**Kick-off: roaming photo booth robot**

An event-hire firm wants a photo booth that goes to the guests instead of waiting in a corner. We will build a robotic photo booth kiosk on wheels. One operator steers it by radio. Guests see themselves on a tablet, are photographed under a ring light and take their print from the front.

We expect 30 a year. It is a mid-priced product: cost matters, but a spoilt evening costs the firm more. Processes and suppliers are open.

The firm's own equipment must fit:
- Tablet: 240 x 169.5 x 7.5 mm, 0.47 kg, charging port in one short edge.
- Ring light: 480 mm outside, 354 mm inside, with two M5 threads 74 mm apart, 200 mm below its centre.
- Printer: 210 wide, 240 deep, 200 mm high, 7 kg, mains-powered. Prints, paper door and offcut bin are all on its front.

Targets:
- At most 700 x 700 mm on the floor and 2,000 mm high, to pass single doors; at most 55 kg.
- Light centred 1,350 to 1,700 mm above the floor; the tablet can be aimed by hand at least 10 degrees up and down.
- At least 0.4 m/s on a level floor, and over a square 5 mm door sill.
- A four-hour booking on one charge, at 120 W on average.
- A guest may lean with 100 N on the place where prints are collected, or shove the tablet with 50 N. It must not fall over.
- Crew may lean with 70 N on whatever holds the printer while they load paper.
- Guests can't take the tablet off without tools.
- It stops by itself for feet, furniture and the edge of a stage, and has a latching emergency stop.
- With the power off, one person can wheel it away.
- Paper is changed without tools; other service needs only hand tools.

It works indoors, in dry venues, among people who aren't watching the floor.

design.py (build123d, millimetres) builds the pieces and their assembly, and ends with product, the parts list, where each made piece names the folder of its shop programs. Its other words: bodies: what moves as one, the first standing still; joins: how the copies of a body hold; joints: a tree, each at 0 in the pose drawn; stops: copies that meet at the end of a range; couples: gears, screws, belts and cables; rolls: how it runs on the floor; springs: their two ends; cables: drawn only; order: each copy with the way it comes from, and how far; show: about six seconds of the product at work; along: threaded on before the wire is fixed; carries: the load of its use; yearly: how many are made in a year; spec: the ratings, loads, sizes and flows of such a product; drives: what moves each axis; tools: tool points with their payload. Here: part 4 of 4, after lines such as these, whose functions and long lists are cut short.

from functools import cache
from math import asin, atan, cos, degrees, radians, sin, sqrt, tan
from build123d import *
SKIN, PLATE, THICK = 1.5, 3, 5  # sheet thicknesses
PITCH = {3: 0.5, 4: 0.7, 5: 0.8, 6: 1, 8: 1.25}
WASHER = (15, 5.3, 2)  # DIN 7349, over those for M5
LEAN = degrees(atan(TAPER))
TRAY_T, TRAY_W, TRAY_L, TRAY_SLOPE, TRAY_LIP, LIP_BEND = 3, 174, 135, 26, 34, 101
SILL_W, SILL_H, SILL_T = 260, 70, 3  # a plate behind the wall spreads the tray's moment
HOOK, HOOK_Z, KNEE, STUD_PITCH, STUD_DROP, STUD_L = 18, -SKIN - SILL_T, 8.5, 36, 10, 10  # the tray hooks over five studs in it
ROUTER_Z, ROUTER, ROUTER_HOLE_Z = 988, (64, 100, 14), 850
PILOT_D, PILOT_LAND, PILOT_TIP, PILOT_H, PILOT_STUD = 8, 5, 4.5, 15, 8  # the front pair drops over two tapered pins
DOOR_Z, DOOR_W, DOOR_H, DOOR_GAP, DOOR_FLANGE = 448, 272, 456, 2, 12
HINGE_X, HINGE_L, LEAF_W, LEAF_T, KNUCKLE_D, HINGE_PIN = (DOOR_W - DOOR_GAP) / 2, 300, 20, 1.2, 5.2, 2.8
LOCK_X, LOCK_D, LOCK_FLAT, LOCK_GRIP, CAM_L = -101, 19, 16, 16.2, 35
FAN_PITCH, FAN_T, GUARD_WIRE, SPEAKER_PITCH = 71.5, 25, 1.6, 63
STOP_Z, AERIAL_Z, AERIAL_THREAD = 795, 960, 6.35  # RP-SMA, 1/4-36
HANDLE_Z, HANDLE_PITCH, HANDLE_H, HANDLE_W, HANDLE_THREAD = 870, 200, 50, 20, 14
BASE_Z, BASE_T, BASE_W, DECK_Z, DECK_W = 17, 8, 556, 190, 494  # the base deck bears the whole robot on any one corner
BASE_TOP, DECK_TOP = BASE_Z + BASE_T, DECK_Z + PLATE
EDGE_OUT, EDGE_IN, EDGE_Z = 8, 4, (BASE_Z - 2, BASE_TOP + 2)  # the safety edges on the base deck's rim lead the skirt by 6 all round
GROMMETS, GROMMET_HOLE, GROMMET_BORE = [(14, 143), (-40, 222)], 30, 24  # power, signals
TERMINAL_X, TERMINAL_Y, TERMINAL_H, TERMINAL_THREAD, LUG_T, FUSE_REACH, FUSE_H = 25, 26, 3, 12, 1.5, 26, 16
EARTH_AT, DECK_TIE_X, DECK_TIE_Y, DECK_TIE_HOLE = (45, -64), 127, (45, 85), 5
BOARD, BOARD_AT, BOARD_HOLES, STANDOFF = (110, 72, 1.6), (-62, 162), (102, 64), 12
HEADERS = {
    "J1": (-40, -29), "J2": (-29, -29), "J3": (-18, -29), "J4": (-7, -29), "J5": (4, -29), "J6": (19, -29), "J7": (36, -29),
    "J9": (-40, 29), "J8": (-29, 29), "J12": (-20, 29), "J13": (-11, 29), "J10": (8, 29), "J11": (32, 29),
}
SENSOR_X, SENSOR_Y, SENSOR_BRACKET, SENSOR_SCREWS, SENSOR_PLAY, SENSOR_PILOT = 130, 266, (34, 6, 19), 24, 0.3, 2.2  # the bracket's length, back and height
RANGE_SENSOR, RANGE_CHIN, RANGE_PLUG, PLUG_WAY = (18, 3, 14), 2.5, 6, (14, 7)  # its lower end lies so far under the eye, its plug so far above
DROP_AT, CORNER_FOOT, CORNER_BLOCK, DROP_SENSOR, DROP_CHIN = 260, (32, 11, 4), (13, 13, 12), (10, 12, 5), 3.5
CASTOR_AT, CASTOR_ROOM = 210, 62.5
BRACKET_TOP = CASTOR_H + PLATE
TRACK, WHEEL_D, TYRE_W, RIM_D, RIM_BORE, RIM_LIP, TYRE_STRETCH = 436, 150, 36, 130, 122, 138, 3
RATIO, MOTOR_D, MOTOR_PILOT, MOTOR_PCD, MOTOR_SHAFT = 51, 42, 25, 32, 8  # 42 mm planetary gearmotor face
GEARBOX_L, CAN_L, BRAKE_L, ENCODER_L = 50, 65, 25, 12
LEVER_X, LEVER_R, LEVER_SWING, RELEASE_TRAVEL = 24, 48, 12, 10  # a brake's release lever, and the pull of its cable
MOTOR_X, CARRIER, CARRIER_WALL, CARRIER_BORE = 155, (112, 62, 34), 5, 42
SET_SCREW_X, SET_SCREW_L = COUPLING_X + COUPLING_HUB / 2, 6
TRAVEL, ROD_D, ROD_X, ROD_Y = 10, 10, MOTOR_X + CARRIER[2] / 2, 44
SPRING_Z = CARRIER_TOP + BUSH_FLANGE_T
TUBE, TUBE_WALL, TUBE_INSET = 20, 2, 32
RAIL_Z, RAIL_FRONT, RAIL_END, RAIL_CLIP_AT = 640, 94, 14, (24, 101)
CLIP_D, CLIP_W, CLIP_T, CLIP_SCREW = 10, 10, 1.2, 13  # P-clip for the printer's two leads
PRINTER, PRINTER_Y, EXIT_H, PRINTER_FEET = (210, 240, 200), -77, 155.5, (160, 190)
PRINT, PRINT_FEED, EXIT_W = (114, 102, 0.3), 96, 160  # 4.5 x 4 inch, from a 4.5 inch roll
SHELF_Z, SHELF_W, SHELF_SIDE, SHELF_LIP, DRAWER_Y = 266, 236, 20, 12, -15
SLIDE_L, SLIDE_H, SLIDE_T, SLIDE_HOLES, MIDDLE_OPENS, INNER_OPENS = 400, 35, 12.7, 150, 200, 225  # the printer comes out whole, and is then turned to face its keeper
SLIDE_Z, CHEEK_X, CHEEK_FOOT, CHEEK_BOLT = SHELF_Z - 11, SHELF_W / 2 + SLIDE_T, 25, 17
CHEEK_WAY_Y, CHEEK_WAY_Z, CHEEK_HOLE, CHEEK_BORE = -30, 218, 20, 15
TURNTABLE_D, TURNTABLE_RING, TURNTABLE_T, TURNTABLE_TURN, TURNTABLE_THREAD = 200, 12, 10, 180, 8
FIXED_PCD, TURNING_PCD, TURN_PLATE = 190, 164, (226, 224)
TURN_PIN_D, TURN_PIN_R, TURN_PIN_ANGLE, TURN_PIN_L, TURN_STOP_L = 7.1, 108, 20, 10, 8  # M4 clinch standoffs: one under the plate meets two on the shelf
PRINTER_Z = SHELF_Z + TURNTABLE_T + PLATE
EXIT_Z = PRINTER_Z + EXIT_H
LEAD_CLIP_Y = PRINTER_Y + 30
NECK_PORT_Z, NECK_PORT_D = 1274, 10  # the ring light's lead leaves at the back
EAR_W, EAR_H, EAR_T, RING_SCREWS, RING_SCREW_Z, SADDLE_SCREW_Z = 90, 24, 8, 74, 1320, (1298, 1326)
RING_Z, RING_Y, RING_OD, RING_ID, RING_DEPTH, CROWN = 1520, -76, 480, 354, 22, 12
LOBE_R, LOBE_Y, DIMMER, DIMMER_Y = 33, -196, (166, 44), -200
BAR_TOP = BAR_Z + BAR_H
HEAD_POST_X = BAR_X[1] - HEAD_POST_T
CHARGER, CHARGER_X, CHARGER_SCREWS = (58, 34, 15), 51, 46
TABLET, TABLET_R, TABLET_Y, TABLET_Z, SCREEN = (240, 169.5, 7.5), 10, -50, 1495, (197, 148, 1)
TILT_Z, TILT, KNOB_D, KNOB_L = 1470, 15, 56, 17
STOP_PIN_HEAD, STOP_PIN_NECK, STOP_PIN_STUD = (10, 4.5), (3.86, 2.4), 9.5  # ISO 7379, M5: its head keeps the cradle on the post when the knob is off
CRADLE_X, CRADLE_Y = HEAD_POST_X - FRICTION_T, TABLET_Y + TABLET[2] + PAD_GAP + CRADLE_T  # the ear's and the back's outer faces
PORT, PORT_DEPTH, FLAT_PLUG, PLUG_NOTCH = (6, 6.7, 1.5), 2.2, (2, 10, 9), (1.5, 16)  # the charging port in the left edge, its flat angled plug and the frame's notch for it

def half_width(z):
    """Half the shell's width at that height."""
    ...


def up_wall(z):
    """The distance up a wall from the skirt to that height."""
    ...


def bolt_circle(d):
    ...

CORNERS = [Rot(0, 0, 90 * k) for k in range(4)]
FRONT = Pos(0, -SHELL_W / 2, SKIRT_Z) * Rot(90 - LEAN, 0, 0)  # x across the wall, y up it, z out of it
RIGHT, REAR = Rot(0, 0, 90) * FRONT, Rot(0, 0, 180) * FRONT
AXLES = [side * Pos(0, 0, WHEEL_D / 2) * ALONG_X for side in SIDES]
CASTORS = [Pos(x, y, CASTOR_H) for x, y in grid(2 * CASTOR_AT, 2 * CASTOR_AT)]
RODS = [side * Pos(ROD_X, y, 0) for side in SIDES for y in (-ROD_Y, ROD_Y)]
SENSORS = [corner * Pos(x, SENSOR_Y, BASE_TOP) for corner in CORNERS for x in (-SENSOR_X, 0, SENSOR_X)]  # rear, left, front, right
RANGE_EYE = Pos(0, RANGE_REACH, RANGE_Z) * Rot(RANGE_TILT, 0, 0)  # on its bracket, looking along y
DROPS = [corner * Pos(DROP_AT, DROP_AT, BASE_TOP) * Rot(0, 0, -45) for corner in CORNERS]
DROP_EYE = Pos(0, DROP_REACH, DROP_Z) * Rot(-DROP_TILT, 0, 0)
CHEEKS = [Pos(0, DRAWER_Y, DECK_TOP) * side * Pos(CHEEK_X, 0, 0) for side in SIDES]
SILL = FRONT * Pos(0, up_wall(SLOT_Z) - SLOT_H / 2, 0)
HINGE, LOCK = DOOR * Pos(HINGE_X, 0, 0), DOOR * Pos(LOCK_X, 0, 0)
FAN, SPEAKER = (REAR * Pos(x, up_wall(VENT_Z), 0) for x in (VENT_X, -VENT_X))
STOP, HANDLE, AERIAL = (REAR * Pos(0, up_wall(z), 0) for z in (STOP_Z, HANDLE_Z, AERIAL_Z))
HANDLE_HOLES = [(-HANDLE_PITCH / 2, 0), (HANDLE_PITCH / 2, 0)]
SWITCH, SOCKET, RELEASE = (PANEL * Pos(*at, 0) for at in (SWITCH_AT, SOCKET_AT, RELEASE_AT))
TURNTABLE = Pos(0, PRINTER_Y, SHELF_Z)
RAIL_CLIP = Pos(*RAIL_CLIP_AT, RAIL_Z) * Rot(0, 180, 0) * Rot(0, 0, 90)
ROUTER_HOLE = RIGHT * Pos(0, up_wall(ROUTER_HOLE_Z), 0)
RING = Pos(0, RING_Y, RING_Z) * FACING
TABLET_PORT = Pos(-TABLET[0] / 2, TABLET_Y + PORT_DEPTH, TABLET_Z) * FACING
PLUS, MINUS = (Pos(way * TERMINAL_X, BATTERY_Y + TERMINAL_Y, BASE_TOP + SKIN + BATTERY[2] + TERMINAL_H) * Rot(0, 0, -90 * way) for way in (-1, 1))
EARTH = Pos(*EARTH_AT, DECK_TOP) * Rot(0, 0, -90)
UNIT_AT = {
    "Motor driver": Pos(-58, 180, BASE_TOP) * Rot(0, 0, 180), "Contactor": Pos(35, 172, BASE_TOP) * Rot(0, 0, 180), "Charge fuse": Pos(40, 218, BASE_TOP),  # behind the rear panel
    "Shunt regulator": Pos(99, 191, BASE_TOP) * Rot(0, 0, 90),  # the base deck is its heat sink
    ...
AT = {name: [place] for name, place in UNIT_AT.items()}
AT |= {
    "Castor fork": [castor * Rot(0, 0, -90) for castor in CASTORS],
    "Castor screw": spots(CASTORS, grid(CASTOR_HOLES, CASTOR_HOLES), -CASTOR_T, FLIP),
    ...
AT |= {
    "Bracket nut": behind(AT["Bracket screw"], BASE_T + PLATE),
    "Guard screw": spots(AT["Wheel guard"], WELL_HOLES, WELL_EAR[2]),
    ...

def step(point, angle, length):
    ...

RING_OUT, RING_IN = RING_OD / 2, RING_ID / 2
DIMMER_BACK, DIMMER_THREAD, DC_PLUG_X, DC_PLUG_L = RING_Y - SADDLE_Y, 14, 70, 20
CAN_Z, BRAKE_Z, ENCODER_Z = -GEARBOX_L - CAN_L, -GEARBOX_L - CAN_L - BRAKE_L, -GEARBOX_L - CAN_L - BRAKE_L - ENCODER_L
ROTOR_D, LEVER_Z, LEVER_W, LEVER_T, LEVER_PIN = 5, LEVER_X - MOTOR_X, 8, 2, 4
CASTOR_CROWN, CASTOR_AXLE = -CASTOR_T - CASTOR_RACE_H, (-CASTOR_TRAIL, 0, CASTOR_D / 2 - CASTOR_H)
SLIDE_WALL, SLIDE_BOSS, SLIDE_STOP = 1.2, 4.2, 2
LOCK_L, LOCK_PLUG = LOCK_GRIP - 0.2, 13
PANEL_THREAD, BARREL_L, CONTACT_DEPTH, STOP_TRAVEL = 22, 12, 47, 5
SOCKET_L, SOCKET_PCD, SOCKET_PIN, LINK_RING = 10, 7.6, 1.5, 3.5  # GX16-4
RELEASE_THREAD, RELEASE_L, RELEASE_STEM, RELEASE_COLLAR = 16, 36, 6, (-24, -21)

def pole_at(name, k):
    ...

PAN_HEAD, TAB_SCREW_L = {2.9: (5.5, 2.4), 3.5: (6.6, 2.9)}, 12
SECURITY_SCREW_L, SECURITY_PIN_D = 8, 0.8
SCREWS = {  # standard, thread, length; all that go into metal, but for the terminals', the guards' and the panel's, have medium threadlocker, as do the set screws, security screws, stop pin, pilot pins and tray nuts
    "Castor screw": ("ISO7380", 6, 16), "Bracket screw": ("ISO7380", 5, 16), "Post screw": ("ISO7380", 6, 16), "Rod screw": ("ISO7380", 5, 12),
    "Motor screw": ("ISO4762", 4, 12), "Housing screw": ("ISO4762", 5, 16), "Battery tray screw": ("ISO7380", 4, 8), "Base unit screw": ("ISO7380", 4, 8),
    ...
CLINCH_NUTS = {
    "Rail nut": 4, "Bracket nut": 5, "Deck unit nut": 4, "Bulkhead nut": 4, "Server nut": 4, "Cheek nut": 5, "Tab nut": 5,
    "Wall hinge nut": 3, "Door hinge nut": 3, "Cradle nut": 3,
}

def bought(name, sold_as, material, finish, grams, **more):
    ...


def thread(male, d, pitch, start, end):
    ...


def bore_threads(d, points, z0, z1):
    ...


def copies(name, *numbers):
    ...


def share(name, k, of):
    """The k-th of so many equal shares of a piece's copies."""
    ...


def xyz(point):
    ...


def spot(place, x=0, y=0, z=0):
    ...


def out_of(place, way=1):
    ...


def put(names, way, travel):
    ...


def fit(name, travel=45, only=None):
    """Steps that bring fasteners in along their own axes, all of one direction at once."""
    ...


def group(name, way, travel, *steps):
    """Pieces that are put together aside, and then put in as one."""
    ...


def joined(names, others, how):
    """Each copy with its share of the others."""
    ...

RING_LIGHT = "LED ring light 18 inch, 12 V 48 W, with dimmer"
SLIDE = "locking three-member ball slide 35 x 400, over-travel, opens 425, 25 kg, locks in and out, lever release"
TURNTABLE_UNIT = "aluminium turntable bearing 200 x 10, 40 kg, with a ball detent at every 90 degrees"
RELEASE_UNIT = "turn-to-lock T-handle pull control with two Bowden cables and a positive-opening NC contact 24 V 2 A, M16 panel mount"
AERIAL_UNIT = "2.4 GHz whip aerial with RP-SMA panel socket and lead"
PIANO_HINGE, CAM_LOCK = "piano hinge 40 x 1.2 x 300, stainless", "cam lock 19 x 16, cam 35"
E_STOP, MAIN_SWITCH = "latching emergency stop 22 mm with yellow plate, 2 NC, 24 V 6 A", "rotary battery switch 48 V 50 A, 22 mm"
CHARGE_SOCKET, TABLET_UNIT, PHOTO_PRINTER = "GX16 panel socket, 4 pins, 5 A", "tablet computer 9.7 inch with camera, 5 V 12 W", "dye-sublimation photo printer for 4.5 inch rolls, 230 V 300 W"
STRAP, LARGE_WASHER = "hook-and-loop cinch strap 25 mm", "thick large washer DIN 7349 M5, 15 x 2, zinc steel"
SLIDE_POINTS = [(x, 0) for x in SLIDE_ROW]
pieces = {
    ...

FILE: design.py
    **bought("Deck tie", "cable tie 3.6 x 100, nylon, 180 N", "PA6", "black plastic", 0.4, flexible=True),
    **bought("Rail clip", "nylon P-clip 10 mm, 10 wide, M4, black", "PA6", "black plastic", 0.85),
    **bought("Lead clip", "self-adhesive cable clamp 10 mm, pad 28 x 28", "PA6", "black plastic", 2),
    **bought("Inverter", "sine inverter 24 V to 230 V, 400 W, with fuse, residual-current trip and earth terminal", "aluminium", "blue anodised", 850),
    **bought("Converter 12 V", "DC converter 24 V to 12 V, 10 A", "aluminium", "aluminium", 130),
    **bought("Converter 5 V", "DC converter 24 V to 5 V, 5 A", "aluminium", "aluminium", 110),
    **bought("Amplifier", "audio amplifier with line input, 12 V 10 W", "ABS", "black plastic", 35),
    **bought("Receiver", "radio control receiver 2.4 GHz, 5 V, with fail-safe and aerial socket", "ABS", "black plastic", 15),
    **bought("Aerial", AERIAL_UNIT, "TPE", "black plastic", 8, threads=[thread(False, AERIAL_THREAD, 0.7, (0, 0, 0), (0, 0, 9))]),
    **bought("Aerial socket", AERIAL_UNIT, "brass", "nickel", 4, threads=[thread(True, AERIAL_THREAD, 0.7, (0, 0, -SKIN), (0, 0, 8))]),
    **bought("Print server", "print server computer with two USB ports and line output, 5 V 10 W", "ABS", "dark grey plastic", 95),
    **bought("Router", "pocket 4G Wi-Fi router with USB network port, 5 V 5 W", "ABS", "#26242a plastic", 110),
    **bought("Tablet charger", "USB charger 12 V to 5 V 2.4 A", "ABS", "black plastic", 35),
    **bought("Tablet plug", "flat right-angle tablet plug on its USB lead, 5 V 2.4 A", "ABS", "white plastic", 1),
    **bought("Fan", "axial fan 80 x 80 x 25, 12 V 2 W", "PBT-GF30", "black plastic", 74),
    **bought("Fan guard", "wire finger guard for an 80 mm fan", "zinc steel", "chrome", 16),
    **bought("Speaker", "full-range loudspeaker 78 x 78, 4 ohm, 10 W", "steel", "black paint", 178),
    **bought("Printer", PHOTO_PRINTER, "ABS", "#d8d4cc plastic", 7000),
    **bought("Print", PHOTO_PRINTER, "card", "white paper", 4),
    **bought("Tablet", TABLET_UNIT, "aluminium", "#e4e0d8 paint", 400), **bought("Tablet screen", TABLET_UNIT, "glass", "#10142a plastic", 69),
    **bought("Ring housing", RING_LIGHT, "ABS", "black plastic", 420),
    **bought("Ring dimmer", RING_LIGHT, "ABS", "black plastic", 150, threads=bore_threads(5, [(x, RING_SCREW_Z - RING_Z) for x in (-RING_SCREWS / 2, RING_SCREWS / 2)], DIMMER_BACK, DIMMER_BACK + DIMMER_THREAD)),
    **bought("LED board", RING_LIGHT, "aluminium", "white paint", 60),
    **bought("Diffuser", RING_LIGHT, "PC", "#e6dcda plastic", 55), **bought("Lobed diffuser", RING_LIGHT, "PC", "#e6dcda plastic", 58),
    **bought("Neck band", "stainless cable tie 4.6 x 200", "stainless steel 304", "stainless steel", 4, flexible=True),

    **bought("Outer slide", SLIDE, "zinc steel", "zinc steel", 148, threads=bore_threads(4, SLIDE_POINTS, 0, SLIDE_BOSS)),
    **bought("Middle slide", SLIDE, "zinc steel", "zinc steel", 140),
    **bought("Inner slide", SLIDE, "zinc steel", "zinc steel", 112, threads=bore_threads(4, SLIDE_POINTS, SLIDE_T, SLIDE_T - SLIDE_BOSS)),
    **bought("Fixed ring", TURNTABLE_UNIT, "aluminium", "aluminium", 150, threads=bore_threads(4, bolt_circle(FIXED_PCD), 0, TURNTABLE_THREAD)),
    **bought("Turning ring", TURNTABLE_UNIT, "aluminium", "aluminium", 150, threads=bore_threads(4, bolt_circle(TURNING_PCD), TURNTABLE_T, TURNTABLE_T - TURNTABLE_THREAD)),
    **bought("Push handle", "bridge handle, 200 centres, M6 inserts", "PA6-GF30", "black plastic", 100, threads=bore_threads(6, HANDLE_HOLES, 0, HANDLE_THREAD)),
    **bought("Release barrel", RELEASE_UNIT, "zinc", "nickel", 45, threads=[thread(True, RELEASE_THREAD, 1, (0, 0, 0), (0, 0, -RELEASE_L))]),
    **bought("Release handle", RELEASE_UNIT, "PA6", "red plastic", 18),
    **bought("Release nut", RELEASE_UNIT, "brass", "nickel", 4, threads=[thread(False, RELEASE_THREAD, 1, (0, 0, 0), (0, 0, 3))]),
    **bought("Fixed leaf", PIANO_HINGE, "stainless steel 304", "stainless steel", 85), **bought("Moving leaf", PIANO_HINGE, "stainless steel 304", "stainless steel", 68),
    **bought("Lock barrel", CAM_LOCK, "zinc", "chrome", 18, threads=[thread(True, LOCK_D, 1, (0, 0, 0), (0, 0, -LOCK_L))]),
    **bought("Lock plug", CAM_LOCK, "zinc", "chrome", 14), **bought("Lock cam", CAM_LOCK, "zinc steel", "zinc steel", 9),
    **bought("Lock nut", CAM_LOCK, "zinc steel", "zinc steel", 3, threads=[thread(False, LOCK_D, 1, (0, 0, 0), (0, 0, 3))]),
    **bought("Stop collar", E_STOP, "PA6", "yellow plastic", 14, threads=[thread(True, PANEL_THREAD, 1.5, (0, 0, 0), (0, 0, -BARREL_L))]),
    **bought("Stop button", E_STOP, "PA6", "red plastic", 14),
    **bought("Stop contacts", E_STOP, "PA6", "grey plastic", 32, threads=[thread(False, PANEL_THREAD, 1.5, (0, 0, -SKIN), (0, 0, -BARREL_L - 1))]),
    **bought("Main switch knob", MAIN_SWITCH, "PA6", "black plastic", 25, threads=[thread(True, PANEL_THREAD, 1.5, (0, 0, 0), (0, 0, -BARREL_L))]),
    **bought("Main switch body", MAIN_SWITCH, "PA6", "black plastic", 110, threads=[thread(False, PANEL_THREAD, 1.5, (0, 0, -SKIN), (0, 0, -BARREL_L - 1))]),
    **bought("Charge socket", CHARGE_SOCKET, "zinc", "nickel", 12, threads=[thread(True, 16, 1, (0, 0, -SKIN), (0, 0, SOCKET_L))]),
    **bought("Link plug", "GX16 shorting plug, 4 contacts, 3 and 4 bridged, 5 A, on a lanyard", "zinc", "nickel", 18, threads=[thread(False, 16, 1, (0, 0, LINK_RING), (0, 0, SOCKET_L))]),
    **bought("Socket nut", CHARGE_SOCKET, "brass", "nickel", 1.4, threads=[thread(False, 16, 1, (0, 0, 0), (0, 0, 2))]),
    **bought("Deck grommet", "rubber grommet for a 30 mm hole, 3 mm panel", "rubber", "black rubber", 4),
    **bought("Wall grommet", "rubber grommet for a 12 mm hole, 1.5 mm panel", "rubber", "black rubber", 0.9),
    **bought("Cheek grommet", "rubber grommet for a 20 mm hole, 3 mm panel", "rubber", "black rubber", 2),
    **bought("Cap liner", "self-adhesive felt strip 12 x 1.5", "felt", "black fabric", 1),
    **bought("Neck grommet", "rubber grommet for a 10 mm hole, 1.5 mm wall", "rubber", "black rubber", 0.5),
    **bought("Disc spring", "disc spring DIN 2093 B, 20 x 10.2 x 0.8, free height 1.35, 748 N", "spring steel", "blackened steel", 1.5, flexible=True),
    "Earth stud": {"bought": "STUD M4x12"}, "Board standoff": {"bought": f"STANDOFF M3x{STANDOFF}"},
    "Turn pin": {"bought": f"STANDOFF M4x{TURN_PIN_L}"}, "Turn stop": {"bought": f"STANDOFF M4x{TURN_STOP_L}"},
    "Tray stud": {"bought": f"STUD M4x{STUD_L}"}, "Cap screw": {"bought": "WOOD 3.5x12"},
    "Motor set screw": {"bought": f"ISO4026 M4x{SET_SCREW_L}"}, "Castor nut": {"bought": "ISO7040 M6"},
    **bought("Clamp washer", LARGE_WASHER, "zinc steel", "zinc steel", 2.4),
    **bought("Tab screw", "button head screw M5 x 12 with captive washer 15 x 2", "zinc steel", "zinc steel", 5, threads=[thread(True, 5, PITCH[5], (0, 0, 0), (0, 0, WASHER[2] - TAB_SCREW_L))]),
    **bought("Pilot pin", "taper-nose locating pin 8 x 15 with M5 stud and hexagon socket", "stainless steel 303", "stainless steel", 5.5, threads=[thread(True, 5, PITCH[5], (0, 0, 0), (0, 0, -PILOT_STUD))]),
    **bought("Stop pin", "shoulder screw 6 x 10, M5, ISO 7379, 12.9", "alloy steel 12.9", "blackened steel", 5.9, threads=[thread(True, 5, PITCH[5], (0, 0, -STOP_PIN_NECK[1]), (0, 0, -STOP_PIN_STUD))]),
    **bought("Security screw", "button head security screw M3 x 8, pin in hexagon socket, A2", "stainless steel 304", "stainless steel", 0.6, threads=[thread(True, 3, PITCH[3], (0, 0, 0), (0, 0, -SECURITY_SCREW_L))]),
    "Tray nut": {"bought": "ISO4032 M4"}, **{name: {"bought": "ISO10511 M4"} for name in ("Earth nut", "Fan nut", "Speaker nut")},
    **{name: {"bought": f"{standard} {'M' * (standard != 'TAPPING')}{d}x{length}"} for name, (standard, d, length) in SCREWS.items()},
    **{name: {"bought": f"CLINCH M{d}"} for name, d in CLINCH_NUTS.items()},
}

ABOVE, BELOW, AHEAD, ASTERN, TO_LEFT, TO_RIGHT = (0, 0, 1), (0, 0, -1), (0, -1, 0), (0, 1, 0), (-1, 0, 0), (1, 0, 0)
OUT_FRONT, IN_FRONT, OUT_REAR, IN_REAR, OUT_RIGHT = out_of(FRONT), out_of(FRONT, -1), out_of(REAR), out_of(REAR, -1), out_of(RIGHT)
UP_FRONT, UP_REAR = Plane(FRONT).y_dir, Plane(REAR).y_dir
FOUR, TWELVE = range(1, 5), range(1, 13)

bodies = {
    "frame": ["Base deck-1"],
    "tablet": [
        "Tablet cradle-1", "Tablet pad-1", "Tablet-1", "Tablet screen-1", "Tablet plug-1", "Tilt pin-1", "Tilt knob-1", "Disc spring-1", "Keyed washer-1",
        *copies("Tablet frame"), *copies("Security screw"), *copies("Cradle nut"),
    ],
    "door": ["Door-1", "Moving leaf-1", "Lock barrel-1", "Lock nut-1", *copies("Door hinge screw"), *copies("Door hinge nut")],
    "lock": ["Lock plug-1", "Lock cam-1"],
    "middle rails": ["Middle slide-1", "Middle slide-2"],
    "drawer": ["Printer shelf-1", "Inner slide-1", "Inner slide-2", "Fixed ring-1", *copies("Shelf screw"), *copies("Turntable screw"), *copies("Turn stop")],
    "printer": ["Turn plate-1", "Turning ring-1", "Printer-1", "Printer strap-1", "Lead clip-1", "Turn pin-1", *copies("Turn plate screw")],
    "print": ["Print-1"],
    "stop button": ["Stop button-1"],
    "release handle": ["Release handle-1"],
}
DOOR_OPEN = {"lock": 90, "door": 180}
RAILS_OUT = DOOR_OPEN | {"middle rails": MIDDLE_OPENS}
joints = [
    {"name": "tilt", "type": "hinge", "on": "frame", "moves": "tablet", "at": [HEAD_POST_X, 0, TILT_Z], "axis": TO_RIGHT, "range": [-TILT, TILT], "holds_by": ["Friction washer-1", "Tablet cradle-1"]},
    {"name": "door", "type": "hinge", "on": "frame", "moves": "door", "at": spot(HINGE, z=KNUCKLE_D / 2), "axis": xyz(UP_REAR), "range": [0, 180], "after": {"lock": 90}, "holds_by": "hand"},
    {"name": "lock", "type": "hinge", "on": "door", "moves": "lock", "at": spot(LOCK), "axis": OUT_REAR, "range": [0, 90], "holds_by": ["Lock plug-1", "Lock barrel-1"]},
    {"name": "middle rails", "type": "slide", "on": "frame", "moves": "middle rails", "at": [0, DRAWER_Y, SLIDE_Z], "axis": ASTERN, "range": [0, MIDDLE_OPENS], "after": DOOR_OPEN, "holds_by": ["Middle slide-1", "Outer slide-1"]},
    {"name": "drawer", "type": "slide", "on": "middle rails", "moves": "drawer", "at": [0, DRAWER_Y, SLIDE_Z], "axis": ASTERN, "range": [0, INNER_OPENS], "after": RAILS_OUT, "holds_by": ["Inner slide-1", "Middle slide-1"]},
    {"name": "turntable", "type": "hinge", "on": "drawer", "moves": "printer", "at": spot(TURNTABLE), "axis": ABOVE, "range": [0, TURNTABLE_TURN], "after": RAILS_OUT | {"drawer": INNER_OPENS}, "holds_by": ["Turning ring-1", "Fixed ring-1"]},
    {"name": "brake release", "type": "slide", "on": "frame", "moves": "release handle", "at": spot(RELEASE), "axis": ASTERN, "range": [0, RELEASE_TRAVEL], "holds_by": ["Release handle-1", "Release barrel-1"]},
    {"name": "print feed", "type": "slide", "on": "printer", "moves": "print", "at": [0, PRINTER_Y, EXIT_Z], "axis": AHEAD, "range": [0, PRINT_FEED], "comes_out": True, "holds_by": ["Print-1", "Printer-1"]},
    {"name": "emergency stop", "type": "slide", "on": "frame", "moves": "stop button", "at": spot(STOP), "axis": IN_REAR, "range": [0, STOP_TRAVEL], "holds_by": ["Stop button-1", "Stop collar-1"]},
]
stops = [
    *[{"joint": "tilt", "at": end, "between": ["Tablet cradle-1", "Stop pin-1"]} for end in (-TILT, TILT)],
    *[{"joint": "lock", "at": end, "between": ["Lock plug-1", "Lock barrel-1"]} for end in (0, 90)],
    *[{"joint": "middle rails", "at": end, "between": ["Middle slide-1", "Outer slide-1"]} for end in (0, MIDDLE_OPENS)],
    *[{"joint": "drawer", "at": end, "between": ["Inner slide-1", "Middle slide-1"]} for end in (0, INNER_OPENS)],
    *[{"joint": "turntable", "at": end, "between": ["Turn pin-1", stop]} for end, stop in zip((0, TURNTABLE_TURN), copies("Turn stop"))],
    *[{"joint": "brake release", "at": end, "between": ["Release handle-1", "Release barrel-1"]} for end in (0, RELEASE_TRAVEL)],
    *[{"joint": "emergency stop", "at": end, "between": ["Stop button-1", "Stop collar-1"]} for end in (0, STOP_TRAVEL)],
    {"joint": "door", "at": 0, "between": ["Door-1", "Door jamb-1"]},
]
joins = [
    ["Earth stud-1", "Upper deck-1", "press"],
    *joined(copies("Bracket nut"), copies("Castor bracket", *FOUR), "press"),
    *[[nut, "Upper deck-1", "press"] for name in ("Deck unit nut", "Cheek nut", "Tab nut", "Board standoff") for nut in copies(name)],
    *joined(copies("Bulkhead nut") + copies("Server nut"), ["Bulkhead-1"], "press"), *joined(copies("Rail nut"), ["Cross rail-1"], "press"),
    *joined(copies("Tray stud"), ["Sill plate-1"], "press"), *joined(copies("Turn stop"), ["Printer shelf-1"], "press"), ["Turn pin-1", "Turn plate-1", "press"],
    *joined(copies("Wall hinge nut"), ["Rear shell-1"], "press"), *joined(copies("Door hinge nut"), ["Door-1"], "press"), *joined(copies("Cradle nut"), ["Tablet cradle-1"], "press"),
    # Press fits; the tyres are stretched over knurled rims
    *joined(copies("Guide bush"), copies("Wheel carrier", 1, 2), "press"),
    *joined(copies("Bump stop"), copies("Guide rod"), "press"), *joined(copies("Droop stop"), copies("Guide rod"), "press"),
    *joined(copies("Bearing inner ring", *FOUR), copies("Axle", 1, 2), "press"), *joined(copies("Axle hub", 1, 2), copies("Axle", 1, 2), "press"),
    *joined(copies("Tyre", 1, 2), copies("Wheel", 1, 2), "press"), *joined(copies("Wheel key"), copies("Axle", 1, 2), "press"), *joined(copies("Stub key"), copies("Axle", 1, 2), "press"),
    *joined(copies("Terminal boot", 1, 2), copies("Terminal screw"), "press"), ["Tablet plug-1", "Tablet-1", "press"],
    # Clips, straps and ties
    *joined(copies("Neck clamp"), ["Neck-1"], "clamp"), *joined(copies("Safety edge", 1, 2), ["Base deck-1"], "clamp"),
    *joined(copies("Loom tie"), ["Upright-2"], "tie"), *joined(copies("Lead tie"), ["Upright-1"], "tie"), *joined(copies("Deck tie"), ["Upper deck-1"], "tie"),
    *joined(copies("Bore circlip", 1, 2), copies("Bearing housing", 1, 2), "snap"), *joined(copies("Shaft circlip", 1, 2), copies("Axle", 1, 2), "snap"),
    *joined(copies("Battery strap"), ["Battery-1"], "tie"), *joined(copies("Battery strap"), ["Base deck-1"], "tie"),
    ["Printer strap-1", "Printer-1", "tie"], ["Printer strap-1", "Turn plate-1", "tie"], ["Neck band-1", "Neck-1", "tie"],
    *joined(copies("Deck grommet"), ["Upper deck-1"], "snap"), *joined(copies("Cheek grommet"), copies("Slide cheek", 1, 2), "snap"),
    ["Wall grommet-1", "Front shell-1", "snap"], ["Neck grommet-1", "Neck-1", "snap"],
    # TIG welds; the shell's seams are ground flush
    *joined(copies("Upright"), copies("Frame foot", *FOUR), "weld"), *joined(copies("Upright"), ["Bulkhead-1"], "weld"), *joined(copies("Upright"), ["Top plate-1"], "weld"),
    *joined(copies("Upright", 1, 2), ["Cross rail-1"], "weld"), *joined(["Front shell-1", "Rear shell-1"], ["Shell rim-1"], "weld"),
    ["Front shell-1", "Rear shell-1", "weld"], *joined(copies("Shell tab", *FOUR), ["Front shell-1", "Rear shell-1"], "weld"), ["Door jamb-1", "Rear shell-1", "weld"], ["Sill plate-1", "Front shell-1", "weld"],
    ["Disc-1", "Front shell-1", "glue"], ["Router-1", "Front shell-1", "glue"], ["Tablet pad-1", "Tablet cradle-1", "glue"],
    ["Cap liner-1", "Cap-1", "glue"], ["Lead clip-1", "Printer-1", "glue"],
    *joined(copies("Range sensor"), copies("Sensor bracket", *TWELVE), "glue"), *joined(copies("Drop sensor"), copies("Corner bracket", *FOUR), "glue"),
]
drives, couples, springs, running, castor_steps, module_steps = [], [], [], [], [], []

for k, side in enumerate(("left", "right")):
    n, pair, axle = k + 1, (2 * k + 1, 2 * k + 2), AXLES[k]
    outboard, inboard = out_of(axle), out_of(axle, -1)
    carrier, wheel, rotor, lever = (f"{side} {name}" for name in ("carrier", "wheel", "rotor", "brake lever"))
    motor = [f"{name}-{n}" for name in ("Gearbox", "Gearbox output", "Motor stator", "Motor rotor", "Motor brake", "Brake lever", "Motor encoder")]
    bodies[carrier] = [
        *[f"{name}-{n}" for name in ("Wheel carrier", "Gearbox", "Motor stator", "Motor brake", "Motor encoder", "Bearing housing", "Bearing spacer", "Bore circlip")],
        *copies("Guide bush", *pair), *copies("Bearing outer ring", *pair), *share("Motor screw", k, 2), *share("Housing screw", k, 2),
    ]
    bodies[wheel] = [
        *[f"{name}-{n}" for name in ("Axle", "Gearbox output", "Motor hub", "Motor set screw", "Spider", "Axle hub", "Stub key", "Inner spacer", "Wheel spacer", "Wheel key", "Wheel", "Tyre", "Shaft circlip")],
        *copies("Bearing inner ring", *pair),
    ]
    bodies[rotor], bodies[lever] = [f"Motor rotor-{n}"], [f"Brake lever-{n}"]
    joints += [
        {"name": f"{side} suspension", "type": "slide", "on": "frame", "moves": carrier, "at": spot(axle, z=ROD_X), "axis": ABOVE, "range": [-TRAVEL, TRAVEL], "holds_by": "load"},
        {"name": wheel, "type": "hinge", "on": carrier, "moves": wheel, "at": spot(axle, z=TRACK / 2), "axis": TO_RIGHT},
        {"name": rotor, "type": "hinge", "on": carrier, "moves": rotor, "at": spot(axle, z=MOTOR_X + CAN_Z + CAN_L / 2), "axis": TO_RIGHT},
        {"name": lever, "type": "hinge", "on": carrier, "moves": lever, "at": spot(axle, z=LEVER_X), "axis": (AHEAD, ASTERN)[k], "range": [0, LEVER_SWING]},
    ]
    stops += [
        {"joint": f"{side} suspension", "at": -TRAVEL, "between": [f"Wheel carrier-{n}", f"Droop stop-{pair[0]}"]},
        {"joint": f"{side} suspension", "at": TRAVEL, "between": [f"Guide bush-{pair[0]}", f"Bump stop-{pair[0]}"]},
    ]
    springs += [{"copy": f"Spring-{j}", "from": [carrier, spot(RODS[j - 1], z=SPRING_Z)], "to": ["frame", spot(RODS[j - 1], z=DECK_Z)]} for j in pair]
    drives.append({"joint": wheel, "by": [f"Motor stator-{n}", f"Motor rotor-{n}"], "rated": 3, "peak": 7.5, "speed": 360, "brake": True})
    couples.append({"follows": rotor, "drive": wheel, "ratio": RATIO, "between": [f"Motor rotor-{n}", f"Gearbox output-{n}"], "unit": True})
    couples.append({"follows": lever, "drive": "brake release", "ratio": LEVER_SWING / RELEASE_TRAVEL, "cable": True})
    running.append([wheel, f"Tyre-{n}"])
    module_steps += group(
        f"{side} drive", ABOVE, 190,
        put(f"Wheel carrier-{n}", ABOVE, 10), put(copies("Guide bush", *pair), ABOVE, 70),
        put(motor, inboard, 30), *fit("Motor screw", only=bodies[carrier]),
        put(f"Motor hub-{n}", outboard, 35), put(f"Motor set screw-{n}", ABOVE, 35), put(f"Spider-{n}", outboard, 25),
        *group(
            f"{side} hub", outboard, 40,
            put(f"Bearing housing-{n}", outboard, 10),
            *group(  # the bearings are pressed on by their inner rings, and then slide into the housing
                f"{side} axle", outboard, 60,
                put(f"Axle-{n}", outboard, 10), put(f"Stub key-{n}", ABOVE, 10),
                put([f"Bearing outer ring-{pair[0]}", f"Bearing inner ring-{pair[0]}"], outboard, 60), put([f"Inner spacer-{n}", f"Bearing spacer-{n}"], outboard, 50),
                put([f"Bearing outer ring-{pair[1]}", f"Bearing inner ring-{pair[1]}"], outboard, 45),
            ),
            put(f"Bore circlip-{n}", outboard, 35), put(f"Axle hub-{n}", inboard, 25),
        ),
        *fit("Housing screw", only=bodies[carrier]),
        put(f"Wheel spacer-{n}", outboard, 35), put(f"Wheel key-{n}", ABOVE, 10),
        *group(f"{side} tyred wheel", outboard, 65, put(f"Wheel-{n}", outboard, 10), put(f"Tyre-{n}", inboard, 40)),
        put(f"Shaft circlip-{n}", outboard, 10),
        put(copies("Guide rod", *pair), BELOW, 150), put(copies("Droop stop", *pair), BELOW, 15), put(copies("Spring", *pair), ABOVE, 90), put(copies("Bump stop", *pair), ABOVE, 80),
    )

for k, castor in enumerate(CASTORS):
    n = k + 1
    fork, wheel = f"castor fork {n}", f"castor wheel {n}"
    bodies[fork], bodies[wheel] = [f"Castor fork-{n}"], [f"Castor wheel-{n}"]
    joints += [
        {"name": f"castor swivel {n}", "type": "hinge", "on": "frame", "moves": fork, "at": spot(castor), "axis": ABOVE},
        {"name": wheel, "type": "hinge", "on": fork, "moves": wheel, "at": spot(AT["Castor fork"][k], *CASTOR_AXLE), "axis": TO_RIGHT},
    ]
    running.append([wheel, f"Castor wheel-{n}"])
    castor_steps += group(
        f"castor {n}", ABOVE, 40,
        put(f"Castor bracket-{n}", ABOVE, 10), put(share("Bracket nut", k, 4), ABOVE, 10),
        put([f"Castor plate-{n}", f"Castor fork-{n}", f"Castor wheel-{n}"], BELOW, 90), put(share("Castor post", k, 4), ABOVE, 20),
        put(share("Castor screw", k, 4), BELOW, 100), put(share("Castor nut", k, 4), ABOVE, 20),
    )

order = [
    put("Base deck-1", ABOVE, 10), *castor_steps, *fit("Bracket screw"),
    put(copies("Deck post") + copies("Panel post"), ABOVE, 20), *fit("Lower post screw"),
    *module_steps, *fit("Lower rod screw"),  # the rods stand in their carrier's bushes, which set their pitch, before they are screwed down
    put("Wheel guard-1", TO_LEFT, 40), put("Wheel guard-2", TO_RIGHT, 40), *fit("Guard screw"),
    put(copies("Sensor bracket", *TWELVE), ABOVE, 30), *fit("Sensor screw"), put(copies("Skid"), BELOW, 20), put(copies("Corner bracket", *FOUR), ABOVE, 30), *fit("Skid screw"),
    *[put(share("Range sensor", k, 4), xyz(Plane(corner * RANGE_EYE).y_dir), 20) for k, corner in enumerate(CORNERS)], *fit("Drop sensor", 20),
    put("Safety edge-1", AHEAD, 300), put("Safety edge-2", ASTERN, 300),
    put(["Battery tray-1", "Motor driver-1", "Contactor-1", "Shunt regulator-1", "Charge fuse-1"], ABOVE, 180), *fit("Battery tray screw"), *fit("Base unit screw"),
    *group(
        "deck", ABOVE, 30,
        put("Upper deck-1", ABOVE, 10), *fit("Deck unit nut"), *fit("Cheek nut"), *fit("Tab nut"), put([*copies("Board standoff"), "Earth stud-1"], BELOW, 20), put(copies("Deck grommet"), ABOVE, 15),
    ),
    *fit("Post screw"), *fit("Rod screw"), *fit("Pilot pin"),
    put(["Inverter-1", "Converter 12 V-1", "Converter 5 V-1", "Fuse block-1", "Controller board-1"], ABOVE, 30), *fit("Deck unit screw"), *fit("Board screw"),
    put("Earth lug-1", ABOVE, 60), put("Earth nut-1", ABOVE, 60), {"put": copies("Deck tie"), "in_place": "tied"},
    put(["Slide cheek-1", "Slide cheek-2"], ABOVE, 30), *fit("Cheek screw"), *fit("Cheek grommet", 15),
    put("Battery-1", ABOVE, 250), {"put": copies("Battery strap"), "in_place": "tied"}, put(["Main fuse-1", "Battery lug-1"], ABOVE, 30), *fit("Terminal screw"), put(copies("Terminal boot", 1, 2), ABOVE, 20),
    *group(
        "drawer", ABOVE, 70,
        put("Printer shelf-1", ABOVE, 10), put(copies("Turn stop"), BELOW, 15),
        *[put([f"{rail} slide-{n}" for rail in ("Outer", "Middle", "Inner")], way, 20) for n, way in ((1, TO_LEFT), (2, TO_RIGHT))], *fit("Shelf screw"),
        put(["Fixed ring-1", "Turning ring-1"], ABOVE, 20), *fit("Turntable screw"),
        *group("turn plate", ABOVE, 20, put("Turn plate-1", ABOVE, 10), put("Turn pin-1", ABOVE, 15)), *fit("Turn plate screw"),
    ),
    *fit("Slide screw"), put(["Printer-1", "Print-1"], ABOVE, 30), {"put": ["Printer strap-1"], "in_place": "tied"}, put("Lead clip-1", ABOVE, 20),
    *group(
        "frame", ABOVE, 320,
        put("Top plate-1", ABOVE, 10), put(copies("Upright"), BELOW, 20),
        *group("bulkhead", BELOW, 760, put("Bulkhead-1", BELOW, 10), *fit("Bulkhead nut"), *fit("Server nut")),
        *group("cross rail", BELOW, 470, put("Cross rail-1", BELOW, 10), *fit("Rail nut")), put(copies("Frame foot", *FOUR), BELOW, 20),
        put("Neck clamp-2", AHEAD, 160), *fit("Upper clamp screw"), {"put": ["Neck clamp-1"], "path": [[0, 0, 10], [0, -170, 0]]},
        put("Neck-1", ABOVE, 220), *fit("Neck pin screw"), *fit("Clamp washer"), *fit("Lower clamp screw"), *fit("Pinch screw"),
        *[{"put": [unit], "path": [[0, 0, -40], xyz(Vector(way) * 150)]} for unit, way in (("Amplifier-1", ASTERN), ("Receiver-1", TO_LEFT), ("Print server-1", AHEAD))],
        *fit("Bulkhead unit screw"), *fit("Server screw"),
        put(["Fuse block 12 V-1", "Shell plug-1", "Rail clip-1"], BELOW, 40), *fit("Rail screw"),
    ),
    *fit("Foot screw"), {"put": copies("Loom tie") + copies("Lead tie"), "in_place": "tied"},
    *group(
        "shell", ABOVE, 1340,
        put("Front shell-1", AHEAD, 10), *group("sill", IN_FRONT, 20, put("Sill plate-1", IN_FRONT, 10), put(copies("Tray stud"), OUT_FRONT, 20)),
        put(copies("Shell tab", 1, 2), BELOW, 200), put("Shell rim-1", BELOW, 60),
        *group("rear shell", ASTERN, 60, put("Rear shell-1", ASTERN, 10), put(["Door jamb-1", *copies("Shell tab", 3, 4)], IN_REAR, 30), *fit("Wall hinge nut")),
        put("Cap-1", ABOVE, 20), *fit("Cap screw"), put("Cap liner-1", ABOVE, 20),
        {"put": ["Print tray-1"], "path": [xyz(Vector(IN_FRONT) * (STUD_L - SILL_T + 0.3)), xyz(UP_FRONT * (HOOK + 1)), xyz(Vector(OUT_FRONT) * 40)]}, put("Print chute-1", IN_FRONT, 20), *fit("Tray nut"),
        put(["Fan-1", "Speaker-1"], IN_REAR, 30), put("Fan guard-1", IN_REAR, 15), *fit("Fan screw"), *fit("Speaker screw"), *fit("Fan nut"), *fit("Speaker nut"),
        put(["Stop collar-1", "Stop button-1"], OUT_REAR, 20), {"put": ["Stop contacts-1", "Handle plate-1", "Aerial socket-1"], "path": [xyz(Vector(IN_REAR) * 20), [0, -60, -1000]]},
        put(["Push handle-1", "Aerial-1"], OUT_REAR, 20), *fit("Handle screw"),
        put(["Wall grommet-1", "Router-1"], OUT_RIGHT, 20), put("Disc-1", OUT_FRONT, 20),
        *group(
            "door", OUT_REAR, 40,
            put("Door-1", OUT_REAR, 10), *fit("Door hinge nut"), put(["Moving leaf-1", "Fixed leaf-1"], OUT_REAR, 10), *fit("Door hinge screw"),
            put(["Lock barrel-1", "Lock plug-1"], OUT_REAR, 25), put("Lock nut-1", IN_REAR, 25),
        ),
        *fit("Wall hinge screw"), put("Lock cam-1", IN_REAR, 40),
    ),
    put(copies("Tab screw"), ABOVE, 400) | {"aside": {name: [-DOOR_W, 100, 0] for name in bodies["door"] + bodies["lock"]}},  # straight down past the open door
    *group(
        "rear panel", ASTERN, 90,
        put("Rear panel-1", ASTERN, 10), put("Main switch knob-1", ASTERN, 20), put(["Release barrel-1", "Release handle-1"], ASTERN, 45),
        put(["Main switch body-1", "Charge socket-1"], AHEAD, 20), put("Release nut-1", AHEAD, 45), put("Socket nut-1", ASTERN, 20), put("Link plug-1", ASTERN, 20),
    ),
    *fit("Panel screw"),
    put("Neck grommet-1", ASTERN, 15), put("Neck plug-1", ABOVE, 80), put("Ring saddle-1", AHEAD, 30), *fit("Saddle screw"), {"put": ["Neck band-1"], "in_place": "tied"},
    put(["Ring housing-1", "Ring dimmer-1", *copies("LED board"), *copies("Diffuser"), "Lobed diffuser-1"], AHEAD, 60), *fit("Ring screw"),
    *group(
        "head bracket", ABOVE, 30,
        put("Head bar-1", ABOVE, 10), put("Head post-1", ABOVE, 20), *fit("Head post screw"), put("Tablet charger-1", ABOVE, 20), *fit("Charger screw"),
    ),
    *fit("Bar screw"),
    *group(
        "cradle", TO_LEFT, 55,
        put("Tilt pin-1", TO_LEFT, 10), put("Disc spring-1", TO_RIGHT, 55),
        *group("cradle back", TO_RIGHT, 55, put("Tablet cradle-1", AHEAD, 10), *fit("Cradle nut")), put("Friction washer-1", TO_RIGHT, 50),
    ),
    put("Friction washer-2", TO_RIGHT, 25), put("Keyed washer-1", TO_RIGHT, 25), put("Tilt knob-1", TO_RIGHT, 25), put("Stop pin-1", TO_LEFT, 25),
    put("Tablet pad-1", AHEAD, 60), put("Tablet frame-2", TO_RIGHT, 150), *fit("Security screw", only=share("Security screw", 1, 2)),
    put(["Tablet-1", "Tablet screen-1"], TO_LEFT, 210),  # behind the ring; for service it comes out the same way
    put("Tablet frame-1", TO_LEFT, 130), *fit("Security screw", only=share("Security screw", 0, 2)), put("Tablet plug-1", TO_LEFT, 15),
]


def cable(d, colour, *route):
    """A cable along straight runs with round corners. A point is on the frame, or is given as (body, point)."""
    on = [p[0] if isinstance(p[0], str) else "frame" for p in route]
    points = [Vector(p[1] if isinstance(p[0], str) else p) for p in route]
    runs = [b - a for a, b in zip(points, points[1:])]
    through = [[on[0], xyz(points[0]), xyz(runs[0].normalized())]]
    for k, (a, b) in enumerate(zip(runs, runs[1:]), 1):
        room = min(a.length * (0.9 if k == 1 else 0.48), b.length * (0.9 if k == len(runs) - 1 else 0.48))
        reach = min(5 * d * max(tan(radians(a.get_angle(b)) / 2), 0.5), room)
        through += [[on[k], xyz(points[k] + run.normalized() * way * reach), xyz(run.normalized())] for run, way in ((a, -1), (b, 1))]
    return {"d": d, "finish": f"{colour} rubber", "through": [*through, [on[-1], xyz(points[-1]), xyz(runs[-1].normalized())]]}


def pole(name, k, rise):
    """The start of a route: on a unit's terminal, and so far clear of it."""
    x, y, z = pole_at(name, k)
    return [spot(UNIT_AT[name], x, y, z - 1.5), spot(UNIT_AT[name], x, y, z + rise)]


def header(name, z):
    """The start of a route: on a connector of the controller board, and straight up to that height."""
    x, y, _ = Vector(BOARD_AT) + Vector(HEADERS[name])
    return [(x, y, DECK_Z + STANDOFF + BOARD[2]), (x, y, z)]


def through_deck(grommet, angle, low, high, r=8):
    x, y = step(GROMMETS[grommet], angle, r)
    return [(x, y, low), (x, y, high)]


def riser(side, k, *heights):
    """The k-th lead of the loom that is tied beside a rear upright."""
    return [(side * (half_width(z) - TUBE_INSET), half_width(z) - TUBE_INSET - 20 - 5 * k, z) for z in heights]


def aft(side, z):
    """The lane between the battery and a wheel carrier."""
    return [(side * LANE_X, -14, z), (side * LANE_X, 140, z)]


def branch(k, rise, arch, z, end):
    """From the fuse block in an arch and forward along the deck, tied down under the drawer and clear of the battery's way out."""
    return [*pole("Fuse block", k, rise), *[(DECK_TIE_X - 4.5, *at) for at in (arch, (DECK_TIE_Y[1] + 13, z), (end, z))]]


def through_cheek(side, y):
    return [spot(CHEEKS[side > 0], x, CHEEK_WAY_Y + y, CHEEK_WAY_Z - DECK_TOP) for x in (-20, 36)]


def to_board(angle, low, name, high):
    """Up through the signal grommet to a connector."""
    return [*through_deck(1, angle, low, high), *header(name, high)[::-1]]


def from_motor(side, x, r, z):
    """Out of a drive's front, and up behind its release cable."""
    way = 1 if side == "right" else -1
    return on_body(f"{side} carrier", *[(way * x, -reach / sqrt(2), WHEEL_D / 2 + reach / sqrt(2)) for reach in (r, r + 18)], (way * x, -30, z))


def to_printer(across, plug_x):
    """Through the clip on the cross rail, in a hanging loop to the clip on the printer's top, and down its back to a plug."""
    x, y, z = spot(RAIL_CLIP, across, 0, CLIP_T + CLIP_D / 2)
    top, plug_y = PRINTER_Z + PRINTER[2] + 2 + CLIP_D / 2, PRINTER_Y + PRINTER[1] / 2 + 14
    loop = [(x + 90, y, z), (x - 45, y, z), (across - 30, y - 20, top + 50), (across - 15, LEAD_CLIP_Y - 65, top + 50)]
    return [*loop, *on_body("printer", (across, LEAD_CLIP_Y - 55, top), (across, 0, top), (plug_x / 2, plug_y + 4, top), (plug_x, plug_y, PRINTER_Z + 110), (plug_x, plug_y, PRINTER_Z + 48))]


def to_shell(k):
    """From the shell's half of the plug, up between the cross rail and the door."""
    start = pole("Shell plug", k, 18)
    return [*start, (start[1][0], 179, start[1][2]), (start[1][0], 164, RAIL_Z + 30)]

def from_sensor(side, x, y):
    """The start of a route on that side of the base deck: on the plug in a range sensor's back, and inboard through its bracket."""
    _, back, z = (SENSORS[1] * RANGE_EYE * Pos(0, -RANGE_SENSOR[1], RANGE_PLUG)).position
    return [spot(side, x, back, z), spot(side, x, y, z)]


def from_drop(end, way):
    """From the drop sensor in one corner of that end, and over the castor's bracket."""
    eye = end * DROPS[way < 0] * DROP_EYE
    over = [(232, 252, BRACKET_TOP + 6), (CASTOR_AT, CASTOR_AT + 6, BRACKET_TOP + 2), (SENSOR_X, CASTOR_AT, BRACKET_TOP + 2)]
    return [*[spot(eye, y=-DROP_SENSOR[1] - run) for run in (0, 8)], *[spot(end, way * x, y, z) for x, y, z in over]]


def on_body(body, *points):
    return [(body, p) for p in points]


LANE_X, LOOM_Z = 133, DECK_TOP + 30
CHAIN_X, LINK_X, DROP_X, TRUNK_X = (SENSOR_X + x for x in (-5, -2, 1, 4.5))  # the leads lie side by side in an outer sensor's plug
FUSED, RETURN = [spot(PLUS, 0, FUSE_REACH, z) for z in (FUSE_H, 46)], [spot(MINUS, 0, y, 3.6) for y in (24, 44)]
SWITCH_STUDS = [[spot(SWITCH, x, 0, z - CONTACT_DEPTH) for z in (4, -20)] for x in (-12, 12)]
SOCKET_PINS = [[spot(SOCKET, x, y, z) for z in (-12, -40)] for x, y in ((-3, -3), (3, -3), (0, 3))]
DC_PLUG = spot(RING, DC_PLUG_X, DIMMER_Y - DIMMER[1] / 2 - DC_PLUG_L, (DIMMER_BACK - RING_DEPTH) / 2)
ROUTER_PLUG = RIGHT * Pos(0, up_wall(ROUTER_Z) - ROUTER[1] / 2 - 18, ROUTER[2] / 2)

# Rails
#   25.6 V, 40 A: battery, main fuse on its terminal, main switch, fuse block. Its branches:
#     15 A: contactor, motor driver (2 x 12 A); each motor draws 1.5 A at 3 N m, and 3.7 A at the limit of 7.5 N m
#           A shunt regulator lies across the driver's supply, behind the contactor. It holds that to 30 V when the contactor is open and the motors generate:
#           in an emergency stop, and while the robot is wheeled by hand.
#     25 A: inverter, which gives 230 V 400 W to the printer. Its earth goes to the printer in that lead, and to a stud of its own on the upper deck,
#           and from there by bare screwed faces to frame and shell. The lead never touches the drawer: it hangs from the cross rail to the printer's top.
#     7.5 A: converter to 12 V 10 A and the small fuse block: 5 A for the ring light (4 A), 2 A for the tablet charger (1.2 A),
#           2 A for the amplifier with its speaker (1 A), 1 A for the fan (0.2 A)
#     3 A: converter to 5 V 5 A for the print server (2 A), which feeds the router (1 A) by USB
#     2 A: controller board, whose own 5 V 1 A feeds the encoders, sensors and receiver (0.7 A)
#   29.2 V, 4 A: charge socket, 5 A charge fuse, and from there a lead as heavy as the battery's to the main switch's live stud. The diode keeps the socket's charging pins dead.
# Controller board
#   The stop button (J2), the brake release's contact (J13) and the link plug in the charge socket (J12) lie in series in the supply of the contactor's coil (J3)
#   and both brakes (J4, J5), 0.6 A: any of them open, or any of their leads off, cuts the drives and the brakes' current.
#   A switch in the coils' common return opens for 1 s when a safety edge is touched, a drop sensor loses the floor or one of their leads breaks,
#   and stays open unless the program's heartbeat comes every 20 ms; neither needs the program. An 18 V clamp lets the coils drop out fast.
#   Encoders come to J6 and J7, the driver's serial line leaves J8, and the receiver comes to J9. The front and rear sensor chains (J10, J11; 0.28 A each)
#   take the three range sensors of their end and those of one flank, and have an input for each drop sensor and each safety edge.
#   The two-pole leads are keyed by their kind: JST VH for the supply (J1), Molex Micro-Fit for the stop loop's contacts, JST XH for the coils, JST PH for the serial line.
# Speeds, with 40 ms of lag and a friction of 0.4 under the tyres
#   The gearing gives 0.47 m/s at most, which stops in 83 (105 at a friction of 0.3). The drop sensors' spots lead the castor wheels by 122 or more in every direction.
#   Within 1100 of anything that the range sensors see it creeps at 0.08 m/s and turns at 20 degrees a second, which stop in 5: inside the safety edges' lead of 6.
#   They see a seat as high as the tray until the tray is 240 from it, and the robot halts 200 short of whatever it has seen.
# Radio: the receiver's aerial and the router stand outside the shell. The print server reaches router, printer and amplifier by wire.
cables = [
    cable(5.5, "red", *FUSED, *through_deck(0, 230, 125, 231, 7)[::-1], *SWITCH_STUDS[0][::-1]),
    cable(5.5, "red", *SWITCH_STUDS[1], (-30, 165, 118), *through_deck(0, 165, 135, 232), *pole("Fuse block", 8, 25)[::-1]),
    cable(5.5, "black", *RETURN, (68, 104, 230), *pole("Fuse block", 5, 23)[::-1]),
    cable(5.5, "red", spot(SWITCH, -12, -4, 8 - CONTACT_DEPTH), spot(SWITCH, -12, -44, 4 - CONTACT_DEPTH), *pole("Charge fuse", 1, 24)[::-1]),
    cable(3, "red", *SOCKET_PINS[0], (53, 210, 72), *pole("Charge fuse", 2, 28)[::-1]),
    cable(3, "black", *SOCKET_PINS[1], (-8, 200, 72), *pole("Motor driver", 2, 20)[::-1]),
    cable(4, "red", *pole("Fuse block", 7, 32), *through_deck(0, 30, 100, 239, 7)[::-1], *pole("Contactor", 1, 40)[::-1]),
    cable(4, "red", *pole("Contactor", 3, 14), *pole("Motor driver", 1, 14)[::-1]),
    cable(4, "black", *pole("Fuse block", 6, 16), (50, 136, 223), *through_deck(0, 305, 85, 223, 7)[::-1], *pole("Motor driver", 2, 38)[::-1]),
    cable(3, "red", *pole("Contactor", 3, 48), *pole("Shunt regulator", 1, 48)[::-1]),
    cable(3, "black", *pole("Motor driver", 2, 44), *pole("Shunt regulator", 2, 44)[::-1]),
    cable(8, "black", *branch(1, 24, (115, 234), DECK_TOP + 17, -8), (84, -28, 230), (20, -28, 236), *pole("Inverter", 1, 24)[::-1]),
    cable(5, "black", *branch(2, 20, (122, 218), DECK_TOP + 9, 0), (84, -5, 225), (-30, -8, 230), *pole("Converter 12 V", 2, 23)[::-1]),
    cable(5, "black", *branch(3, 25, (115, 205), DECK_TOP + 3, 19), (91, 29, 224), *pole("Converter 5 V", 2, 14)[::-1]),
    cable(4, "black", *pole("Fuse block", 4, 33), (62, 125, 240), (-80, 125, 240), *header("J1", 232)[::-1]),
    cable(3, "green", *pole("Inverter", 2, 12), (17, -58, 219), spot(EARTH, 0, 13, 24), spot(EARTH, 0, 13, 4.5)),
    # motors, brakes, encoders, and the Bowden cables of the brake release
    *[
        lead
        for k, (side, way) in enumerate((("left", -1), ("right", 1)))
        for lead in (
            cable(5, "grey", *from_motor(side, 85, MOTOR_D / 2, 136), *aft(way, 136)[:1], (way * LANE_X, 128, 136), (way * 10 - 73, 128, 136), *pole("Motor driver", 5 - k, 40)[::-1]),
            cable(3, "black", *from_motor(side, 33, MOTOR_D / 2, 156), *aft(way, 156), *to_board(270 + way * 18, 158, f"J{4 + k}", 224)),
            cable(4, "grey", *from_motor(side, 9, 18, 165), *aft(way, 165), *to_board(270 + way * 54, 166, f"J{6 + k}", 229)),
            cable(
                4, "black", (f"{side} brake lever", spot(AXLES[k], 0, LEVER_R, LEVER_X + LEVER_T / 2)), (f"{side} carrier", spot(AXLES[k], 0, LEVER_R, LEVER_X + 46)),
                spot(AXLES[k], 0, LEVER_R, LANE_X), (way * LANE_X, 172, WHEEL_D / 2 + LEVER_R), spot(RELEASE, -2 * way, 0, -76), ("release handle", spot(RELEASE, -2 * way, 0, -RELEASE_L)),
            ),
        )
    ],
    cable(3, "yellow", *pole("Motor driver", 3, 110), *to_board(180, 150, "J8", 233)),
    cable(3, "orange", *pole("Contactor", 2, 50), (10, 192, 128), *through_deck(1, 0, 140, 234, 0), *header("J3", 234)[::-1]),
    cable(3, "yellow", *SOCKET_PINS[2], (40, 200, 170), *to_board(0, 172, "J12", 238)),
    cable(3, "yellow", *[spot(RELEASE, 0, RELEASE_THREAD / 2 + y, 8 - RELEASE_L) for y in (0, 16)], *to_board(40, 172, "J13", 242)),
    # each end has one chain: its range sensors, its drop sensors and safety edge, and over a castor's bracket the range sensors of one flank
    *[
        lead
        for end, flank in ((CORNERS[2], CORNERS[1]), (CORNERS[0], CORNERS[3]))
        for lead in (
            *[cable(3, "grey", *from_sensor(end, way * CHAIN_X, 250), spot(end, way * 104, 220, 50), spot(end, way * 3, 214, 50), *from_sensor(end, way * 3, 240)[::-1]) for way in (-1, 1)],
            *[cable(3, "grey", *from_sensor(flank, way * CHAIN_X, 249), *from_sensor(flank, way * 3, 249)[::-1]) for way in (-1, 1)],
            *[cable(2.2, "grey", *from_drop(end, way), *from_sensor(end, way * DROP_X, 240)[::-1]) for way in (-1, 1)],
            cable(3, "grey", *from_sensor(flank, -LINK_X, 238), *[spot(end, x, y, BRACKET_TOP + 3) for x, y in ((CASTOR_AT, 138), (CASTOR_AT, 202), (LINK_X, 202))], *from_sensor(end, LINK_X, 240)[::-1]),
            cable(2.2, "black", *[spot(end, -106, y, z) for y, z in ((BASE_W / 2 - 2.5, EDGE_Z[1]), (BASE_W / 2 - 7, 58), (236, 58))], *from_sensor(end, -LINK_X, 240)[::-1]),
        )
    ],
    cable(4, "grey", *from_sensor(CORNERS[2], TRUNK_X, 240), (-118, -200, 174), *aft(-1, 174), *to_board(140, 174, "J10", 226)),
    cable(4, "grey", *from_sensor(CORNERS[0], -TRUNK_X, 240), (-112, 214, 150), *to_board(90, 150, "J11", 222)),
    # up the right upright: the printer's mains lead and the print server's supply; down it: the printer's USB lead
    cable(6, "black", *pole("Inverter", 3, 24), (70, -58, 229), *through_cheek(1, -2.5), (172, 0, 202), (176, 180, 202), *riser(1, 0, LOOM_Z, RAIL_Z - 40), *to_printer(-2, -60)),
    cable(4, "black", *pole("Converter 5 V", 1, 30), (80, -36, 237), *through_cheek(1, 4), (165, 0, 202), (178, 170, 207), *riser(1, 1, LOOM_Z, 860), *pole("Print server", 1, 36)[::-1]),
    cable(4, "grey", *pole("Print server", 2, 50), *riser(1, 2, 845, RAIL_Z - 22), *to_printer(3, 60)),
    cable(3, "blue", *pole("Print server", 3, 62), spot(ROUTER_HOLE, z=-40), spot(ROUTER_HOLE, z=20), spot(ROUTER_HOLE, 0, 30, 16), spot(ROUTER_PLUG, y=-18), spot(ROUTER_PLUG)),
    cable(3, "black", *pole("Print server", 4, 24), (24, 0, 892), *pole("Amplifier", 1, 24)[::-1]),
    # the left upright's loom, to the cross rail, the bulkhead and through the neck
    cable(3, "grey", *header("J9", 222), (-150, 206, 206), *riser(-1, 0, LOOM_Z, 850), *pole("Receiver", 1, 30)[::-1]),
    cable(4, "yellow", *header("J2", 234), (-123, 160, 226), (-123, 198, 206), (-170, 194, 206), *riser(-1, 1, LOOM_Z, 570), *pole("Shell plug", 4, 40)[::-1]),
    cable(5, "black", *pole("Converter 12 V", 1, 20), *through_cheek(-1, 0), (-170, 70, 202), (-176, 172, 202), *riser(-1, 2, LOOM_Z, 580), *pole("Fuse block 12 V", 5, 34)[::-1]),
    cable(4, "black", *pole("Fuse block 12 V", 4, 14), *riser(-1, 1, 612, 860), (-6, 6, 880), (-6, 6, 1220), (0, 0, NECK_PORT_Z), (0, 50, NECK_PORT_Z), (55, 40, 1262), (DC_PLUG_X, DC_PLUG[1], 1252), DC_PLUG),
    cable(3, "black", *pole("Fuse block 12 V", 3, 19), *riser(-1, 2, 607, 855), (-4, -4, 870), (-4, -4, BAR_TOP + 9), (CHARGER_X - CHARGER[0] / 2, 0, BAR_TOP + 9)),
    cable(3, "black", *pole("Fuse block 12 V", 2, 24), *riser(-1, 3, 602, 870), *pole("Amplifier", 3, 30)[::-1]),
    cable(3, "black", *pole("Fuse block 12 V", 1, 14), *pole("Shell plug", 6, 14)[::-1]),
    cable(3, "black", *pole("Amplifier", 2, 44), *riser(-1, 4, 850, 592), *pole("Shell plug", 2, 32)[::-1]),
    # the shell's own leads end in one plug; the aerial's lead and the router's come off at the receiver and the print server
    cable(3, "black", *to_shell(5), spot(FAN, -62, 0, -SKIN - FAN_T / 2), spot(FAN, -40, 0, -SKIN - FAN_T / 2)),
    cable(4, "yellow", *to_shell(3), spot(STOP, -5, -20, -CONTACT_DEPTH - 40), spot(STOP, -5, 0, -CONTACT_DEPTH - 22), spot(STOP, -5, 0, -CONTACT_DEPTH)),
    cable(3, "black", *to_shell(1), spot(SPEAKER, 0, -24, -66), spot(SPEAKER, 0, 0, -62), spot(SPEAKER, 0, 0, -SKIN - 37)),
    cable(2.5, "black", *pole("Receiver", 2, 16), (-50, 126, 900), (-45, 122, 955), spot(AERIAL, 16, 0, -42), spot(AERIAL, z=-34), spot(AERIAL, z=-12)),
    # from the charger, in a loop beside the knob and then behind the cradle to the tablet's edge
    cable(
        3, "black", *[(CHARGER_X, y, BAR_TOP + 9) for y in (CHARGER[1] / 2, 40)], (135, 30, BAR_TOP), (196, -25, 1425),
        *on_body("tablet", *[(x, CRADLE_Y + 5, z) for x, z in ((182, 1500), (152, 1532), (112, 1540))], spot(TABLET_PORT, -1, 0, -20), spot(TABLET_PORT, -1, 0, PORT[2] - FLAT_PLUG[2])),
    ),
]

product = {
    "name": "Roaming photo booth robot",
    "yearly": 30,
    "pieces": pieces,
    "bodies": bodies,
    "joins": joins,
    "joints": joints,
    "stops": stops,
    "drives": drives,
    "couples": couples,
    "springs": springs,
    "rolls": {"along": AHEAD, "wheels": running},  # it also steers and turns on the spot by the difference of its wheels
    "tools": [{"on": "Tablet cradle-1", "at": [0, TABLET_Y, TABLET_Z], "payload_kg": 0.5}],
    "carries": [{"on": ["Printer shelf-1"], "newtons": 70}],  # a hand that leans on the open drawer, besides the printer
    "cables": cables,
    "order": order,
    "show": [
        {"move": {"roll": 600}, "seconds": 2},
        {"move": {"tilt": -TILT}, "seconds": 0.5},
        {"move": {"tilt": TILT}, "seconds": 0.6},
        {"light": True, "seconds": 0.5},
        {"move": {"print feed": PRINT_FEED}, "seconds": 0.9},
        {"move": {"tilt": 0, **{f"castor swivel {n}": 180 for n in FOUR}}, "seconds": 0.5},
        {"move": {"roll": 0}, "seconds": 2},
    ],
    "spec": {
        "grams": 40000, "size": [BASE_W + 2 * EDGE_OUT, None, RING_Z + RING_OUT], "volts": 25.6, "watts": 120, "run_hours": 4,
        "loads": [  # a guest leans on the tray, or shoves the tablet: from about 31 N it rocks on its springs, by 3 degrees onto two skids, and these hold 72 N; with the castors trailing outward it leans 7 degrees, and they hold 64 N
            {"on": "Print tray-1", "newtons": 100, "way": BELOW, "at": spot(SILL, 0, *step((KNEE, HOOK_Z), 90 + TRAY_SLOPE + LEAN, TRAY_L))},
            {"on": "Tablet-1", "newtons": 50, "way": ASTERN, "at": [0, TABLET_Y, TABLET_Z]},
        ],
    },
}
